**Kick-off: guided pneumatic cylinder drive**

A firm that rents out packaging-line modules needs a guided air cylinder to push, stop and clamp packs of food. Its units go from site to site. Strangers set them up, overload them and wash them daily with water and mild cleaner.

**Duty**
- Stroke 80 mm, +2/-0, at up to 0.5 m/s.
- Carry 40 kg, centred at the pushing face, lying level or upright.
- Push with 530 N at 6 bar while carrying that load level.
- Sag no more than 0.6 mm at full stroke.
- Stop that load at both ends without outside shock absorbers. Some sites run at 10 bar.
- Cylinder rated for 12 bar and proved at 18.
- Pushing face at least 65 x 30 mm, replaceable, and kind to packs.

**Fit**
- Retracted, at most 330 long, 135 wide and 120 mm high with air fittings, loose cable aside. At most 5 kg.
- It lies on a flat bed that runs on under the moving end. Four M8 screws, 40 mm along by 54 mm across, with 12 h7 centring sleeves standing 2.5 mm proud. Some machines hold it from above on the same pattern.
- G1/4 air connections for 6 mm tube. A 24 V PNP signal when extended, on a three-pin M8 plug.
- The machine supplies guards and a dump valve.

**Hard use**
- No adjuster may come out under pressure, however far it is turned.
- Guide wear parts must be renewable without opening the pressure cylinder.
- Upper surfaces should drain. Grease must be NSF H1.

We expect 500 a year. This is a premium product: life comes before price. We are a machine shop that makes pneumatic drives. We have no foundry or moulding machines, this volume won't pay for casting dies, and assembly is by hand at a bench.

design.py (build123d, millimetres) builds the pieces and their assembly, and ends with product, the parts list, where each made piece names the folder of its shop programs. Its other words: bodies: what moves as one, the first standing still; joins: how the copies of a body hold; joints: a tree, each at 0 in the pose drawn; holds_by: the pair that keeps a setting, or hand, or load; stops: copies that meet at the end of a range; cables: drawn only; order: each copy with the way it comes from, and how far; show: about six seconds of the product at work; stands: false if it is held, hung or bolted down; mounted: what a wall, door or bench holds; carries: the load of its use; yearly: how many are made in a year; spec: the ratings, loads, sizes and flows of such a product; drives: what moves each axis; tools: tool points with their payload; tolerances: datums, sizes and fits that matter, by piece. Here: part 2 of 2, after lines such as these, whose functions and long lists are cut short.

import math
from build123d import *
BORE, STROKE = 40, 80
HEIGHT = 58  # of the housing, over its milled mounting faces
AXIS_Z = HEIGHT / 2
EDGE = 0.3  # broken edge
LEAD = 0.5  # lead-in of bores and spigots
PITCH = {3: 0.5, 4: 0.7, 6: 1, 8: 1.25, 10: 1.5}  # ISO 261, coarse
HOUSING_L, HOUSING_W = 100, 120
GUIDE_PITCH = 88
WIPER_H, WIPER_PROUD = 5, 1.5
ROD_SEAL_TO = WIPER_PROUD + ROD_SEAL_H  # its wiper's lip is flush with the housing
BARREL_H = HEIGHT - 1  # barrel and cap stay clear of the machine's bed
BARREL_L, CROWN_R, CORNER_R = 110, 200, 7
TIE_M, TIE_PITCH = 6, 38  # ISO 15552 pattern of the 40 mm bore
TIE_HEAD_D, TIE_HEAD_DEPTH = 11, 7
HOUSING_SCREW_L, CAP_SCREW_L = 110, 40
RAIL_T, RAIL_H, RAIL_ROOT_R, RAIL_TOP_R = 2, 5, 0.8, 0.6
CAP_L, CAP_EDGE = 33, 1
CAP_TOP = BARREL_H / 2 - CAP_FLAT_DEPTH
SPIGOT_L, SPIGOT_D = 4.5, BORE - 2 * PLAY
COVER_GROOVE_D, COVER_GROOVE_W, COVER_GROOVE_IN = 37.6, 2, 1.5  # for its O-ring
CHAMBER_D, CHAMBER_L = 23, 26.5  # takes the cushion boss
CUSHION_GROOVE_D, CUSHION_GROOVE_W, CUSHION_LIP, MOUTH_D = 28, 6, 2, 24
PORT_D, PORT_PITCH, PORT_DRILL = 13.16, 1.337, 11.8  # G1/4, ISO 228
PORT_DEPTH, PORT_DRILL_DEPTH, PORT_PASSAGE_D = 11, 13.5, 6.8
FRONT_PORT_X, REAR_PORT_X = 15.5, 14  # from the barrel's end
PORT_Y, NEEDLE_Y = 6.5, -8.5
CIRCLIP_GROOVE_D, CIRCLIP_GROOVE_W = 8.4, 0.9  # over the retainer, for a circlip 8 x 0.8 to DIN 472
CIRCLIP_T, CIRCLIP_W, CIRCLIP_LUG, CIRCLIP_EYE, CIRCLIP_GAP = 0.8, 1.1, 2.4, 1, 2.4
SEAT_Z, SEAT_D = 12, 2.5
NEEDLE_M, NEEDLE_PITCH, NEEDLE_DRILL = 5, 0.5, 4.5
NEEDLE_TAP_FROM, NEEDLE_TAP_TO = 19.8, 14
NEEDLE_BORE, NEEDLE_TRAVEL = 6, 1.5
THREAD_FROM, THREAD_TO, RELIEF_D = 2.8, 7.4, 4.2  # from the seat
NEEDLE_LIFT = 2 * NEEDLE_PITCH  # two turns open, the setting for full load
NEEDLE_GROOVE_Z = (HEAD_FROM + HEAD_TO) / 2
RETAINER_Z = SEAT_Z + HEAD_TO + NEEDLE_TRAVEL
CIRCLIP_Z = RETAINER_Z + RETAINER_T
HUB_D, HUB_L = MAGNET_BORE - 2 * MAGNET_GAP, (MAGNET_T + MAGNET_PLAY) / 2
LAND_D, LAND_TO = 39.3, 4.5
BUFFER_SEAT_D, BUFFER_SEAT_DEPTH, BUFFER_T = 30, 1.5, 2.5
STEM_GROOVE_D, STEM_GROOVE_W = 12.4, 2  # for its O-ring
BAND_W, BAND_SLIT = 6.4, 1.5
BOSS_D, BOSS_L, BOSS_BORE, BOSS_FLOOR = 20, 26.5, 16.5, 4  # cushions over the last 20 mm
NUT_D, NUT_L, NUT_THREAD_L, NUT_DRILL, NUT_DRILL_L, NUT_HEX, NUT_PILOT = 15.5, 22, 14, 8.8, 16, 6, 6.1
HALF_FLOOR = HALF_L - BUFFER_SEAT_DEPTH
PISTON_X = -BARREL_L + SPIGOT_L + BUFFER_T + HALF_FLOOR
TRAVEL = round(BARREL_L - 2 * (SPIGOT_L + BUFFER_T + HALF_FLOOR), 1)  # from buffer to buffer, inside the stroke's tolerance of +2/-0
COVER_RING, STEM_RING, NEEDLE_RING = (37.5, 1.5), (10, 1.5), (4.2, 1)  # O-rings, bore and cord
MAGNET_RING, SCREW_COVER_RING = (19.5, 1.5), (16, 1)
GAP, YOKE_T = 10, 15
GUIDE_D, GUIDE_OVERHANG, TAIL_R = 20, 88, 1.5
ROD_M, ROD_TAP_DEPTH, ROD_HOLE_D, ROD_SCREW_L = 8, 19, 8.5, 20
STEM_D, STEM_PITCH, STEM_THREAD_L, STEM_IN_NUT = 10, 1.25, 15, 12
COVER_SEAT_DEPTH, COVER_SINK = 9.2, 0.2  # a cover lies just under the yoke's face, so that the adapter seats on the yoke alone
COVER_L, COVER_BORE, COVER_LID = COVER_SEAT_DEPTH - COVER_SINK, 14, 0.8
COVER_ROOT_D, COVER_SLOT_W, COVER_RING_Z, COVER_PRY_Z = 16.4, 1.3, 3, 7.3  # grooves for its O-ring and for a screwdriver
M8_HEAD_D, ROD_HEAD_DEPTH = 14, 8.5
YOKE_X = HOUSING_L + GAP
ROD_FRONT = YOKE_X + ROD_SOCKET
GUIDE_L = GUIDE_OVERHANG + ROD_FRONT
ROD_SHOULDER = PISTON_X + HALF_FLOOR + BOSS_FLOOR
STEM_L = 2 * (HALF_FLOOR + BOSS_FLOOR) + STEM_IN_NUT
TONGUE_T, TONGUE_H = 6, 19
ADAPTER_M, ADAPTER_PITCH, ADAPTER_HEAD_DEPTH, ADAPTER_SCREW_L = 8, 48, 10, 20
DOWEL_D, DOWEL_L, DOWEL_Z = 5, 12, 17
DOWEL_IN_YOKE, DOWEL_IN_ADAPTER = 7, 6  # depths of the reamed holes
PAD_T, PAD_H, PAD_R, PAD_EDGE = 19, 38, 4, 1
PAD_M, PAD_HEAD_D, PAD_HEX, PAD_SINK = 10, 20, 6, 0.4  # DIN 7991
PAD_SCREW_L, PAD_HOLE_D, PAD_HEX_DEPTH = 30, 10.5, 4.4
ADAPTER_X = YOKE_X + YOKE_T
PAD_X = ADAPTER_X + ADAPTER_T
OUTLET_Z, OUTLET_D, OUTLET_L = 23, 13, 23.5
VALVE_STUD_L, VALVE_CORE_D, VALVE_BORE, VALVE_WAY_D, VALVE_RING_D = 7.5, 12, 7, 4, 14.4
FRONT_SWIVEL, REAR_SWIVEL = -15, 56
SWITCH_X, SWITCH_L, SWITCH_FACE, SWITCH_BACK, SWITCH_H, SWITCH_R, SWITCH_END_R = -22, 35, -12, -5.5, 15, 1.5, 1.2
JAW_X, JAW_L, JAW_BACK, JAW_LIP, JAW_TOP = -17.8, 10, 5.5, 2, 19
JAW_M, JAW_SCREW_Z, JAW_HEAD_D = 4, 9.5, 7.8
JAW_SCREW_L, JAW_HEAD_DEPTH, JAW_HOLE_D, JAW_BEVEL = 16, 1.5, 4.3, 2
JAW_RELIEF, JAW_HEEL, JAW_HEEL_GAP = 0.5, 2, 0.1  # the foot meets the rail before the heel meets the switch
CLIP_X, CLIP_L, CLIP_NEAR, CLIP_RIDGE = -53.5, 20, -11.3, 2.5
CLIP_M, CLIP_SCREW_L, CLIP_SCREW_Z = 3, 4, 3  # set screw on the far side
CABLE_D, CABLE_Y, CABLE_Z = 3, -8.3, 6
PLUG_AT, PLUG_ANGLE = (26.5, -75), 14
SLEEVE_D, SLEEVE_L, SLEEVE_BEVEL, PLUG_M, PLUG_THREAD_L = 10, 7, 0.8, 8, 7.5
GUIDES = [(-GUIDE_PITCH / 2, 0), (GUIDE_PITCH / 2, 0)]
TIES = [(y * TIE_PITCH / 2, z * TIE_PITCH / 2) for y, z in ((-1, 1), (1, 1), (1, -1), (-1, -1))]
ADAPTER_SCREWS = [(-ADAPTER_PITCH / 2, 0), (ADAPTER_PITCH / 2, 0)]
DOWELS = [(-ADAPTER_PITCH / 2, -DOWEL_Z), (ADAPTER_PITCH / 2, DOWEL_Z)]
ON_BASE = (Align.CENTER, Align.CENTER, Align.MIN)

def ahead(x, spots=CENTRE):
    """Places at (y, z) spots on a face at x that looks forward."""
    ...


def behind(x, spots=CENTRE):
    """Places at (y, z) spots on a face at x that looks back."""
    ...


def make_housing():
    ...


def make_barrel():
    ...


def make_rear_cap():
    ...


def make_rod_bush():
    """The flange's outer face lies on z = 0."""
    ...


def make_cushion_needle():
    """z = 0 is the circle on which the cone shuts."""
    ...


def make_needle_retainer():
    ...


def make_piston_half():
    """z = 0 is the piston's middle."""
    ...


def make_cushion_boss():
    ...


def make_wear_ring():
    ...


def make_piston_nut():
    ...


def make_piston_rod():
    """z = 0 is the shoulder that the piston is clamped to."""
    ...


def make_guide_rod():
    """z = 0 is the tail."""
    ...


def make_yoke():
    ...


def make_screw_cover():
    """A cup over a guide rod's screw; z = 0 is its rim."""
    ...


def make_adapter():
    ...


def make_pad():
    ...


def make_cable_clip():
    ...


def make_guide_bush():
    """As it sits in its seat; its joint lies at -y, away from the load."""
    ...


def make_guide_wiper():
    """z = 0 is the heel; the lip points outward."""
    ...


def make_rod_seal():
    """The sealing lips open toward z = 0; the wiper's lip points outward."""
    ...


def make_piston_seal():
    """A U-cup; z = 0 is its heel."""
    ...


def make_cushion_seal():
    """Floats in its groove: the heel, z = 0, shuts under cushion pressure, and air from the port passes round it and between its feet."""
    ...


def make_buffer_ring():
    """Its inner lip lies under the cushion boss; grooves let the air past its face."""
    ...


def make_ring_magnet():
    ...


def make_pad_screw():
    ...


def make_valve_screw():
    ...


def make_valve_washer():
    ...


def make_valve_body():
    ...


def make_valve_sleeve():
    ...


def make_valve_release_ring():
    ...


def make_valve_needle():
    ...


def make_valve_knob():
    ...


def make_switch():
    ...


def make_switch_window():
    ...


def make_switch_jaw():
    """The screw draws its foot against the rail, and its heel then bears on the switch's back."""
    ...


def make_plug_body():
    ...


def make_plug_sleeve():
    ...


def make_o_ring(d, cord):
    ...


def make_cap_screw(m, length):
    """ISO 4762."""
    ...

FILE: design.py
def make_jaw_screw():
    """ISO 7380, M4."""
    head_d, head_h, rim, key = 7.6, 2.2, 0.35, 2.5
    with BuildPart() as screw:
        with BuildSketch(Plane.XZ):
            with BuildLine():
                Polyline((key * 0.62, head_h), (0, head_h), (0, -JAW_SCREW_L), (JAW_M / 2 - LEAD, -JAW_SCREW_L), (JAW_M / 2, LEAD - JAW_SCREW_L), (JAW_M / 2, 0),
                         (head_d / 2, 0), (head_d / 2, rim))
                RadiusArc((head_d / 2, rim), (key * 0.62, head_h), -JAW_M)
            make_face()
        revolve(axis=Axis.Z)
        with BuildSketch(Plane.XY.offset(head_h)):
            RegularPolygon(key / 2, 6, major_radius=False)
        extrude(amount=-1.3, mode=Mode.SUBTRACT)
    return screw.part


def make_set_screw():
    """ISO 4026, M3."""
    key = 1.5
    with BuildPart() as screw:
        Cylinder(CLIP_M / 2, CLIP_SCREW_L, align=(Align.CENTER, Align.CENTER, Align.MAX))
        chamfer(edges().group_by(Axis.Z)[0], LEAD)
        with BuildSketch():
            RegularPolygon(key / 2, 6, major_radius=False)
        extrude(amount=-CLIP_SCREW_L / 2, mode=Mode.SUBTRACT)
    return screw.part


def make_circlip():
    """DIN 472, sprung into its groove; it thins toward its lugs, at -y."""
    outer = CIRCLIP_GROOVE_D / 2
    reach, across = outer - CIRCLIP_LUG + CIRCLIP_EYE, CIRCLIP_GAP / 2 + CIRCLIP_EYE
    turn = math.asin(across / reach)
    with BuildPart() as ring:
        with BuildSketch():
            Circle(outer + CIRCLIP_W)
            with Locations((0, -0.2 * CIRCLIP_W)):
                Circle(outer - 0.8 * CIRCLIP_W, mode=Mode.SUBTRACT)
            with Locations(Rot(0, 0, math.degrees(turn))), Locations((-CIRCLIP_GAP / 4, -outer)):
                Rectangle(2 * CIRCLIP_EYE + CIRCLIP_GAP / 2, 2 * CIRCLIP_LUG)
            mirror(about=Plane.YZ)
            Circle(outer, mode=Mode.INTERSECT)
            Rectangle(CIRCLIP_GAP, 2 * outer, align=(Align.CENTER, Align.MAX), mode=Mode.SUBTRACT)
            fillet(vertices(), 0.2 * CIRCLIP_W)
            with Locations(*[(side * across, -reach * math.cos(turn)) for side in (-1, 1)]):
                Circle(CIRCLIP_EYE / 2, mode=Mode.SUBTRACT)
        extrude(amount=CIRCLIP_T)
    return ring.part


def make_dowel():
    """ISO 2338."""
    with BuildPart() as dowel:
        Cylinder(DOWEL_D / 2, DOWEL_L, align=ON_BASE)
        chamfer(edges().filter_by(GeomType.CIRCLE), EDGE)
    return dowel.part


# Places
AXIS = Pos(0, 0, AXIS_Z)
COVERS = [AXIS, AXIS * Pos(-BARREL_L) * Rot(0, 0, 180)]  # housing, cap
PORT_FACES = [(FRONT_PORT_X, HEIGHT / 2), (REAR_PORT_X, CAP_TOP)]
PORTS = [Pos((cover * Pos(x, PORT_Y, top)).position) for cover, (x, top) in zip(COVERS, PORT_FACES)]
SWIVELS = [port * Rot(0, 0, angle) for port, angle in zip(PORTS, (FRONT_SWIVEL, REAR_SWIVEL))]
NEEDLE_LINES = [cover * Pos(x, NEEDLE_Y) for cover, (x, top) in zip(COVERS, PORT_FACES)]
NEEDLES = [line * Pos(0, 0, SEAT_Z + NEEDLE_LIFT) for line in NEEDLE_LINES]
HALVES = [AXIS * place for place in ahead(PISTON_X) + behind(PISTON_X)]
BARREL_TOP = AXIS_Z + BARREL_H / 2
RIDERS = Pos(0, 0, BARREL_TOP)
PLUG = Pos(*PLUG_AT, SLEEVE_D / 2) * Rot(0, 0, PLUG_ANGLE) * Rot(0, 90, 0)

if __name__ == "__main__":
    guide_bush, wiper, guide_rod, cover = make_guide_bush(), make_guide_wiper(), make_guide_rod(), make_screw_cover()
    needle, retainer, circlip, cushion_seal = make_cushion_needle(), make_needle_retainer(), make_circlip(), make_cushion_seal()
    half, boss, buffer, piston_seal = make_piston_half(), make_cushion_boss(), make_buffer_ring(), make_piston_seal()
    cover_ring, stem_ring, needle_ring = make_o_ring(*COVER_RING), make_o_ring(*STEM_RING), make_o_ring(*NEEDLE_RING)
    magnet_ring, screw_cover_ring = make_o_ring(*MAGNET_RING), make_o_ring(*SCREW_COVER_RING)
    housing_screw, cap_screw = make_cap_screw(TIE_M, HOUSING_SCREW_L), make_cap_screw(TIE_M, CAP_SCREW_L)
    rod_screw, adapter_screw, dowel = make_cap_screw(ROD_M, ROD_SCREW_L), make_cap_screw(ADAPTER_M, ADAPTER_SCREW_L), make_dowel()
    valve_screw, valve_washer, valve_body, valve_sleeve = make_valve_screw(), make_valve_washer(), make_valve_body(), make_valve_sleeve()
    release_ring, valve_needle, valve_knob = make_valve_release_ring(), make_valve_needle(), make_valve_knob()
    assembly = Compound(children=[
        AXIS * make_housing(),  # Housing-1
        AXIS * Pos(-BARREL_L) * make_barrel(),  # Barrel-1
        COVERS[1] * make_rear_cap(),  # Rear cap-1
        *[AXIS * place * housing_screw for place in ahead(HOUSING_L - TIE_HEAD_DEPTH, TIES)],  # Housing screw
        *[COVERS[1] * place * cap_screw for place in ahead(CAP_L - TIE_HEAD_DEPTH, TIES)],  # Cap screw
        *[AXIS * place * guide_bush for place in behind(HOUSING_L - WIPER_H, GUIDES) + ahead(WIPER_H, GUIDES)],  # Guide bush
        *[AXIS * place * wiper for place in ahead(HOUSING_L - WIPER_H, GUIDES) + behind(WIPER_H, GUIDES)],  # Guide wiper
        AXIS * behind(HOUSING_L - ROD_SEAL_TO)[0] * make_rod_bush(),  # Rod bush-1
        AXIS * ahead(HOUSING_L - ROD_SEAL_TO)[0] * make_rod_seal(),  # Rod seal-1
        *[place * behind(-COVER_GROOVE_IN - COVER_GROOVE_W / 2)[0] * cover_ring for place in COVERS],  # Cover O-ring
        *[place * behind(CUSHION_LIP + CUSHION_GROOVE_W - SPIGOT_L - LEAD)[0] * cushion_seal for place in COVERS],  # Cushion seal
        *[place * needle for place in NEEDLES],  # Cushion needle
        *[place * Pos(0, 0, NEEDLE_GROOVE_Z) * needle_ring for place in NEEDLES],  # Needle O-ring
        *[line * Pos(0, 0, RETAINER_Z) * retainer for line in NEEDLE_LINES],  # Needle retainer
        *[line * Pos(0, 0, CIRCLIP_Z) * circlip for line in NEEDLE_LINES],  # Needle circlip
        AXIS * ahead(ROD_SHOULDER)[0] * make_piston_rod(),  # Piston rod-1
        *[place * half for place in HALVES],  # Piston half
        *[place * Pos(0, 0, LAND_TO) * piston_seal for place in HALVES],  # Piston seal
        *[place * Pos(0, 0, HALF_FLOOR - STEM_GROOVE_W / 2) * stem_ring for place in HALVES],  # Stem O-ring
        *[place * Pos(0, 0, HALF_FLOOR) * buffer for place in HALVES],  # Buffer ring
        *[place * Pos(0, 0, HALF_FLOOR) * boss for place in HALVES],  # Cushion boss
        HALVES[0] * make_ring_magnet(),  # Ring magnet-1
        *[place * Pos(0, 0, HUB_L / 2) * magnet_ring for place in HALVES],  # Magnet O-ring
        HALVES[0] * Pos(0, 0, -BAND_W / 2) * make_wear_ring(),  # Wear ring-1
        HALVES[1] * Pos(0, 0, HALF_FLOOR + BOSS_FLOOR) * make_piston_nut(),  # Piston nut-1
        *[AXIS * place * guide_rod for place in ahead(-GUIDE_OVERHANG, GUIDES)],  # Guide rod
        AXIS * Pos(YOKE_X) * make_yoke(),  # Yoke-1
        *[AXIS * place * rod_screw for place in ahead(ADAPTER_X - COVER_SEAT_DEPTH, GUIDES) + ahead(ADAPTER_X - ROD_HEAD_DEPTH)],  # Yoke screw
        *[AXIS * place * cover for place in ahead(ADAPTER_X - COVER_SEAT_DEPTH, GUIDES)],  # Screw cover
        *[AXIS * place * screw_cover_ring for place in ahead(ADAPTER_X - COVER_SEAT_DEPTH + COVER_RING_Z, GUIDES)],  # Screw cover O-ring
        *[AXIS * place * dowel for place in ahead(ADAPTER_X - DOWEL_IN_YOKE, DOWELS)],  # Dowel
        AXIS * Pos(ADAPTER_X) * make_adapter(),  # Adapter-1
        *[AXIS * place * adapter_screw for place in ahead(PAD_X + TONGUE_T - ADAPTER_HEAD_DEPTH, ADAPTER_SCREWS)],  # Adapter screw
        AXIS * Pos(PAD_X) * make_pad(),  # Pad-1
        AXIS * ahead(PAD_X + PAD_T - PAD_SINK)[0] * make_pad_screw(),  # Pad screw-1
        *[port * valve_screw for port in PORTS],  # Valve screw
        *[port * valve_washer for port in PORTS],  # Valve sealing ring
        *[place * valve_body for place in SWIVELS],  # Valve body
        *[place * valve_sleeve for place in SWIVELS],  # Valve sleeve
        *[place * release_ring for place in SWIVELS],  # Valve release ring
        *[port * valve_needle for port in PORTS],  # Valve needle
        *[port * valve_knob for port in PORTS],  # Valve knob
        RIDERS * Pos(CLIP_X) * make_cable_clip(),  # Cable clip-1
        RIDERS * Location((CLIP_X, RAIL_T / 2 + CLIP_SCREW_L, CLIP_SCREW_Z), (-90, 0, 0)) * make_set_screw(),  # Clip screw-1
        RIDERS * make_switch(),  # Switch-1
        RIDERS * make_switch_window(),  # Switch window-1
        RIDERS * make_switch_jaw(),  # Switch jaw-1
        RIDERS * Location((JAW_X, SWITCH_FACE + JAW_HEAD_DEPTH, JAW_SCREW_Z), (90, 0, 0)) * make_jaw_screw(),  # Jaw screw-1
        PLUG * make_plug_body(),  # Plug body-1
        PLUG * make_plug_sleeve(),  # Plug sleeve-1
    ])


def copies(name, count):
    return [f"{name}-{n + 1}" for n in range(count)]


def made(name, material, finish, **more):
    return {name: {"folder": name.lower().replace(" ", "_"), "material": material, "finish": finish, **more}}


def bought(name, sold_as, material, finish, grams, **more):
    return {name: {"bought": sold_as, "material": material, "finish": finish, "grams": grams, **more}}


def thread(male, d, pitch, start, end):
    return {"male": male, "d": d, "pitch": pitch, "from": list(start), "to": list(end)}


def cover_threads(x, top):
    return [thread(False, PORT_D, PORT_PITCH, (x, PORT_Y, top), (x, PORT_Y, top - PORT_DEPTH)),
            thread(False, NEEDLE_M, NEEDLE_PITCH, (x, NEEDLE_Y, NEEDLE_TAP_FROM), (x, NEEDLE_Y, NEEDLE_TAP_TO))]


def spot(place):
    return [round(v, 2) for v in place.position]


def put(names, way, travel):
    return {"put": [names] if isinstance(names, str) else names, "from": way, "travel": travel}


FRONT, REAR, ABOVE, NEAR, FAR = [1, 0, 0], [-1, 0, 0], [0, 0, 1], [0, -1, 0], [0, 1, 0]
VALVE = "one-way flow control valve G1/4, 6 mm push-in, exhaust throttling, 10 bar"
SWITCH = "magnetic proximity switch for sensor rail, PNP normally open, 10 to 30 V DC 200 mA, with jaw, 0.3 m cable and M8 plug"
VALVE_PARTS = ["Valve screw", "Valve sealing ring", "Valve body", "Valve sleeve", "Valve release ring", "Valve needle", "Valve knob"]
PISTON_PARTS = ["Piston rod-1", "Ring magnet-1", "Wear ring-1", "Piston nut-1",
                *[copy for name in ("Piston half", "Piston seal", "Stem O-ring", "Magnet O-ring", "Buffer ring", "Cushion boss") for copy in copies(name, 2)]]
YOKE_PARTS = ["Yoke-1", "Adapter-1", "Pad-1", "Pad screw-1", *copies("Yoke screw", 3),
              *[copy for name in ("Guide rod", "Screw cover", "Screw cover O-ring", "Dowel", "Adapter screw") for copy in copies(name, 2)]]
NEEDLE_SHUT, NEEDLE_OPEN = (360 * (lift - NEEDLE_LIFT) / NEEDLE_PITCH for lift in (0, NEEDLE_TRAVEL))
PAYLOAD = 40
PAD_FACE = [PAD_X + PAD_T, 0, AXIS_Z]
PLUG_WAY = [math.cos(math.radians(PLUG_ANGLE)), math.sin(math.radians(PLUG_ANGLE)), 0]
CABLE_WAY = [*[([x, CABLE_Y, BARREL_TOP + CABLE_Z], REAR) for x in (SWITCH_X - SWITCH_L / 2, CLIP_X + CLIP_L / 2, CLIP_X - CLIP_L / 2)],
             ([-78, -21, 60], [-0.4, -1, -0.3]), ([-86, -55, 49], [-0.1, -1, -0.2]),
             ([-84, -103, 34], [0.2, -1, -0.6]), ([-74, -126, 11], [0.6, -0.6, -0.8]), ([-52, -133, 2], [1, 0.1, 0]), ([-26, -106, 2], [0.6, 0.8, 0]),
             ([7, -81, 4], [1, 0.4, 0.1]), (spot(PLUG), PLUG_WAY)]
INLETS = [spot(place * Pos(OUTLET_L, 0, OUTLET_Z)) for place in SWIVELS]
CHAMBERS = [[-SPIGOT_L - BUFFER_T, 0, AXIS_Z + BORE / 2 - 4], [-BARREL_L - CHAMBER_L + SPIGOT_L + 1, 0, AXIS_Z]]


def cover_steps(n):
    """Seals and needle valve of the housing (1) or the cap (2)."""
    inward = REAR if n == 1 else FRONT
    return [put(f"Cushion seal-{n}", inward, 12), put(f"Cover O-ring-{n}", inward, 8),
            {"group": f"needle {n}", "steps": [{"put": [f"Cushion needle-{n}"]}, put(f"Needle O-ring-{n}", ABOVE, 8)]},
            put(f"@needle {n}", ABOVE, 25), put(f"Needle retainer-{n}", ABOVE, 8), put(f"Needle circlip-{n}", ABOVE, 8)]


def half_steps(n):
    """A piston half with its lip seal and the magnet's O-ring."""
    outward, inward = (FRONT, REAR) if n == 1 else (REAR, FRONT)
    return [{"group": f"half {n}", "steps": [{"put": [f"Piston half-{n}"]}, put(f"Piston seal-{n}", outward, 8), put(f"Magnet O-ring-{n}", inward, 5)]},
            put(f"@half {n}", REAR, 45)]


def screw_cover_steps(n):
    """A screw cover with its O-ring."""
    return [{"group": f"screw cover {n}", "steps": [{"put": [f"Screw cover-{n}"]}, put(f"Screw cover O-ring-{n}", REAR, 6)]}, put(f"@screw cover {n}", FRONT, 15)]


product = {
    "name": "Guided pneumatic cylinder, 40 mm bore, 80 mm stroke",
    "yearly": 500,
    "pieces": {
        **made("Housing", "aluminium 6063-T6", "anodised aluminium", threads=cover_threads(*PORT_FACES[0])),
        **made("Barrel", "aluminium 6063-T6", "anodised aluminium"),
        **made("Rear cap", "aluminium 6061-T6", "#999a9a paint", threads=cover_threads(*PORT_FACES[1])),
        **made("Rod bush", "acetal (POM)", "white plastic"),
        **made("Cushion needle", "stainless steel 303", "stainless steel", threads=[thread(True, NEEDLE_M, NEEDLE_PITCH, (0, 0, THREAD_FROM), (0, 0, THREAD_TO))]),
        **made("Needle retainer", "stainless steel 303", "stainless steel"),
        **made("Piston rod", "stainless steel 304", "polished stainless steel", threads=[thread(True, STEM_D, STEM_PITCH, (0, 0, -STEM_L), (0, 0, STEM_THREAD_L - STEM_L))]),
        **made("Piston half", "aluminium 6061-T6", "aluminium"),
        **made("Cushion boss", "aluminium 6061-T6", "anodised aluminium"),
        **made("Wear ring", "acetal (POM)", "white plastic"),
        **made("Piston nut", "free-cutting steel 11SMnPb30", "zinc steel", threads=[thread(False, STEM_D, STEM_PITCH, (0, 0, 0), (0, 0, NUT_THREAD_L))]),
        **made("Guide rod", "stainless steel 304", "polished stainless steel"),
        **made("Yoke", "aluminium 6061-T6", "anodised aluminium"),
        **made("Screw cover", "aluminium 6061-T6", "anodised aluminium"),
        **made("Adapter", "aluminium 6061-T6", "anodised aluminium"),
        **made("Pad", "HDPE", "#3f7f38 plastic"),
        **made("Cable clip", "aluminium 6063-T6", "anodised aluminium"),
        **bought("Guide bush", "wrapped composite bush 20 x 23 x 20", "mild steel strip with sintered bronze and PTFE lining", "tin-plated steel", 15.2),
        **bought("Guide wiper", "snap-in wiper 20 x 26 x 5", "TPU", "#8f3514 rubber", 1.3),
        **bought("Rod seal", "pneumatic rod seal with wiper 16 x 26 x 8", "TPU", "#8f3514 rubber", 2.6),
        **bought("Piston seal", "pneumatic piston lip seal 40 x 32 x 3.25", "TPU", "#d9a441 rubber", 1.3),
        **bought("Cushion seal", "pneumatic cushion seal 20 x 28 x 5.5", "TPU", "#d9a441 rubber", 1.2),
        **bought("Buffer ring", "end-stop buffer ring 17 x 30 x 2.5", "TPU", "#d9a441 rubber", 1.2),
        **bought("Ring magnet", "ring magnet 35 x 22 x 4, magnetised along, neodymium N35H, 1.2 T", "neodymium magnet", "nickel", 17.4),
        **bought("Needle circlip", "bore circlip DIN 472 8 x 0.8, groove 8.4 x 0.9", "stainless spring steel 301", "stainless steel", 0.14, flexible=True),
        **{name: {"bought": f"ORING {d}x{cord}", "material": "rubber NBR"} for name, (d, cord) in {
            "Cover O-ring": COVER_RING, "Stem O-ring": STEM_RING, "Needle O-ring": NEEDLE_RING, "Magnet O-ring": MAGNET_RING, "Screw cover O-ring": SCREW_COVER_RING}.items()},
        **{name: {"bought": size, "material": "stainless steel 304", "finish": "stainless steel"} for name, size in {
            "Housing screw": f"ISO4762 M{TIE_M}x{HOUSING_SCREW_L}", "Cap screw": f"ISO4762 M{TIE_M}x{CAP_SCREW_L}",
            "Yoke screw": f"ISO4762 M{ROD_M}x{ROD_SCREW_L}", "Adapter screw": f"ISO4762 M{ADAPTER_M}x{ADAPTER_SCREW_L}",
            "Jaw screw": f"ISO7380 M{JAW_M}x{JAW_SCREW_L}", "Clip screw": f"ISO4026 M{CLIP_M}x{CLIP_SCREW_L}", "Dowel": f"ISO2338 {DOWEL_D}x{DOWEL_L}"}.items()},
        **bought("Pad screw", f"countersunk socket screw DIN 7991 M{PAD_M}x{PAD_SCREW_L}", "stainless steel 304", "stainless steel", 21,
                 threads=[thread(True, PAD_M, PITCH[PAD_M], (0, 0, (PAD_M - PAD_HEAD_D) / 2), (0, 0, -PAD_SCREW_L))]),
        **bought("Valve screw", VALVE, "brass", "nickel", 34, threads=[thread(True, PORT_D, PORT_PITCH, (0, 0, 0), (0, 0, -VALVE_STUD_L))]),
        **bought("Valve sealing ring", VALVE, "PA6", "#d8dcd4 plastic", 0.2),
        **bought("Valve body", VALVE, "PA6-GF30", "black plastic", 6),
        **bought("Valve sleeve", VALVE, "stainless steel 304", "stainless steel", 0.7),
        **bought("Valve release ring", VALVE, "acetal (POM)", "#1f66b5 plastic", 0.3),
        **bought("Valve needle", VALVE, "brass", "brass", 3.6),
        **bought("Valve knob", VALVE, "aluminium", "aluminium", 1.1),
        **bought("Switch", SWITCH, "PA6-GF30", "black plastic", 9),
        **bought("Switch window", SWITCH, "PC", "#8a8a90 plastic", 0.05),
        **bought("Switch jaw", SWITCH, "aluminium", "anodised aluminium", 3.5,
                 threads=[thread(False, JAW_M, PITCH[JAW_M], (JAW_X, SWITCH_BACK + JAW_RELIEF, JAW_SCREW_Z), (JAW_X, JAW_BACK, JAW_SCREW_Z))]),
        **bought("Plug body", SWITCH, "PP", "black plastic", 2.5),
        **bought("Plug sleeve", SWITCH, "brass", "nickel", 3.5),
    },
    "bodies": {"frame": ["Housing-1"], "slide": PISTON_PARTS + YOKE_PARTS,
               "front needle": ["Cushion needle-1", "Needle O-ring-1"], "rear needle": ["Cushion needle-2", "Needle O-ring-2"]},
    # The piston nut and the screws of yoke, adapter and pad are also set with medium thread locker
    "joins": [*[[copy, "Housing-1", "press"] for copy in copies("Guide bush", 4) + ["Rod bush-1", "Needle retainer-1"]],
              *[[copy, "Housing-1", "snap"] for copy in copies("Guide wiper", 4) + ["Rod seal-1", "Needle circlip-1"]],
              ["Needle retainer-2", "Rear cap-1", "press"], ["Needle circlip-2", "Rear cap-1", "snap"],
              ["Switch window-1", "Switch-1", "glue"],  # it is potted in with the switch's board
              *[[copy, "Yoke-1", "press"] for copy in copies("Dowel", 2)],
              *[[f"Valve {part}-{n}", f"Valve {seat}-{n}", "press"] for part, seat in (("knob", "needle"), ("sleeve", "body")) for n in (1, 2)]],
    "joints": [{"name": "stroke", "type": "slide", "on": "frame", "moves": "slide", "at": [HOUSING_L / 2, 0, AXIS_Z], "axis": FRONT, "range": [0, TRAVEL]},
               *[{"name": f"{end} cushion", "type": "screw", "on": "frame", "moves": f"{end} needle", "at": spot(place), "axis": ABOVE, "pitch": NEEDLE_PITCH,
                  "range": [NEEDLE_SHUT, NEEDLE_OPEN], "holds_by": [ring, cover]}
                 for end, place, ring, cover in zip(("front", "rear"), NEEDLES, copies("Needle O-ring", 2), ("Housing-1", "Rear cap-1"))]],
    "stops": [{"joint": "stroke", "at": 0, "between": ["Buffer ring-2", "Rear cap-1"]}, {"joint": "stroke", "at": TRAVEL, "between": ["Buffer ring-1", "Housing-1"]},
              {"joint": "front cushion", "at": NEEDLE_SHUT, "between": ["Cushion needle-1", "Housing-1"]},
              {"joint": "front cushion", "at": NEEDLE_OPEN, "between": ["Cushion needle-1", "Needle retainer-1"]},
              {"joint": "rear cushion", "at": NEEDLE_SHUT, "between": ["Cushion needle-2", "Rear cap-1"]},
              {"joint": "rear cushion", "at": NEEDLE_OPEN, "between": ["Cushion needle-2", "Needle retainer-2"]}],
    # The pushing force at 6 bar and at the valves' 10 bar; on the way back the rod's section leaves 633 and 1056 N
    "drives": [{"joint": "stroke", "by": ["Barrel-1", "Piston half-2"], "rated": 754, "peak": 1257, "speed": 500}],
    # Guide: the full payload, lying level at the extended pad, puts 1.6 MPa on the front bushes, or 0.8 MPa m/s of the 1.8 that they bear.
    # Greased, they then drag with 170 N (friction 0.08) and the seals with 40, which leaves 540 N out and 420 N back at 6 bar.
    # Cushions: two turns open, they stop the full payload from 500 mm/s, level at 6 bar, within 12 bar, and leave the buffers 0.8 J.
    # For lowering that load, a second regulator gives the line that drives it down 1 bar.
    "tools": [{"on": "Pad-1", "at": PAD_FACE, "payload_kg": PAYLOAD}],
    "carries": [{"on": ["Pad-1"], "newtons": 754, "way": REAR}, {"on": ["Pad-1"], "newtons": round(9.81 * PAYLOAD)}],
    # Air: up to 6 bar from the machine's 5/2 valve, which a locked regulator feeds, by 6 mm tube. The rear flow valve extends the yoke and the front one retracts it.
    # Supply rail: 24 V DC, 0.2 A, from the machine's controller through the M8 plug (pin 1 supply, pin 3 0 V).
    # Switch: senses the piston's magnet at the extended end; its PNP output reaches the controller's input on pin 4 of the same three-core cable.
    # At the end of the stroke the magnet gives 4.6 mT in the middle of the switch, which trips at 3.
    # There is no motor, brake or stop button: the machine's dump valve cuts the drive, and its guard covers the gap that closes behind the yoke.
    "cables": [{"d": CABLE_D, "finish": "#85888a rubber", "through": [["frame", at, way] for at, way in CABLE_WAY]}],
    # The guide bushes are pressed in with a stepped mandrel, which stops on the floor of the wiper's recess.
    # Bore, seals and rods get food-grade grease (NSF H1), and the room between each pair of guide bushes is packed with it.
    # An 8 mm key in its tail holds each guide rod, and a 13 mm spanner the piston rod, while their screws are turned.
    # For new wipers, guide bushes or rod seal, the yoke comes off with both guide rods once pad, adapter and the middle screw are out.
    "order": [
        {"put": ["Housing-1"]},
        put(["Guide bush-1", "Guide bush-2", "Rod bush-1"], FRONT, 35), put(["Guide wiper-1", "Guide wiper-2", "Rod seal-1"], FRONT, 12),
        put(["Guide bush-3", "Guide bush-4"], REAR, 40), put(["Guide wiper-3", "Guide wiper-4"], REAR, 12),
        *cover_steps(1),
        put("Barrel-1", REAR, 15), put(copies("Housing screw", 4), FRONT, HOUSING_SCREW_L + 12),
        {"group": "piston", "steps": [
            {"put": ["Piston rod-1"]}, put("Cushion boss-1", REAR, 62), put("Buffer ring-1", REAR, 40), put("Stem O-ring-1", REAR, 35), *half_steps(1),
            put("Ring magnet-1", REAR, 30), put("Wear ring-1", REAR, 30), *half_steps(2),
            put("Stem O-ring-2", REAR, 20), put("Buffer ring-2", REAR, 20), put("Cushion boss-2", REAR, 20), put("Piston nut-1", REAR, 30)]},
        put("@piston", REAR, ROD_FRONT + BARREL_L + 5),
        {"group": "cap", "steps": [{"put": ["Rear cap-1"]}, *cover_steps(2)]},
        put("@cap", REAR, 30), put(copies("Cap screw", 4), REAR, CAP_SCREW_L + 12),
        put(copies("Guide rod", 2), FRONT, GUIDE_L + 5), put("Yoke-1", FRONT, 10),
        put(["Yoke screw-1", "Yoke screw-2"], FRONT, 35), put("Yoke screw-3", FRONT, 35), *screw_cover_steps(1), *screw_cover_steps(2), put(copies("Dowel", 2), FRONT, 15),
        put("Adapter-1", FRONT, 10), put(copies("Adapter screw", 2), FRONT, 35), put("Pad-1", FRONT, 10), put("Pad screw-1", FRONT, 35),
        *[put([f"{part}-{n}" for part in VALVE_PARTS], ABOVE, 15) for n in (1, 2)],
        put("Cable clip-1", ABOVE, 10), put("Clip screw-1", FAR, 8),
        put(["Switch-1", "Switch window-1", "Switch jaw-1", "Plug body-1", "Plug sleeve-1"], ABOVE, 15), put("Jaw screw-1", NEAR, 20),
    ],
    "show": [{"move": {"stroke": 60}, "seconds": 0.7}, {"move": {"stroke": TRAVEL}, "seconds": 0.6}, {"move": {"front cushion": -90, "rear cushion": -90}, "seconds": 0.8},
             {"move": {"stroke": 20}, "seconds": 0.7}, {"move": {"stroke": 0}, "seconds": 0.6},
             {"move": {"stroke": TRAVEL}, "seconds": 1.3}, {"move": {"stroke": 0}, "seconds": 1.3}],
    "tolerances": {"Yoke": {"features": [{"at": [YOKE_T - COVER_SEAT_DEPTH, GUIDE_PITCH / 2, COVER_BORE / 2], "place": 0.1}]},
                   "Screw cover": {"features": [{"at": [0, 0, COVER_L], "place": 0.05}]}},
    "stands": False,
    "mounted": ["Housing-1"],
    "spec": {
        "grams": 4500,
        "volts": 24,
        "mates": [["Housing-1", "G1/4"], ["Rear cap-1", "G1/4"], ["Housing-1", "M8"]],
        "work": [{"drive": "stroke", "by": "fluid", "out": "stroke", "travel": STROKE, "newtons": 530, "rated": 754}],
        "flows": [{"of": "air", "bar": 6, "in": inlet, "out": chamber, "bore": 3} for inlet, chamber in zip(INLETS, CHAMBERS)],
        # The cylinder alone is rated for 12 bar, and proved at 1.5 times that.
        "loads": [{"in": "Barrel-1", "bar": 18}, {"on": "Pad-1", "newtons": 1508, "way": REAR, "at": PAD_FACE}],
    },
}
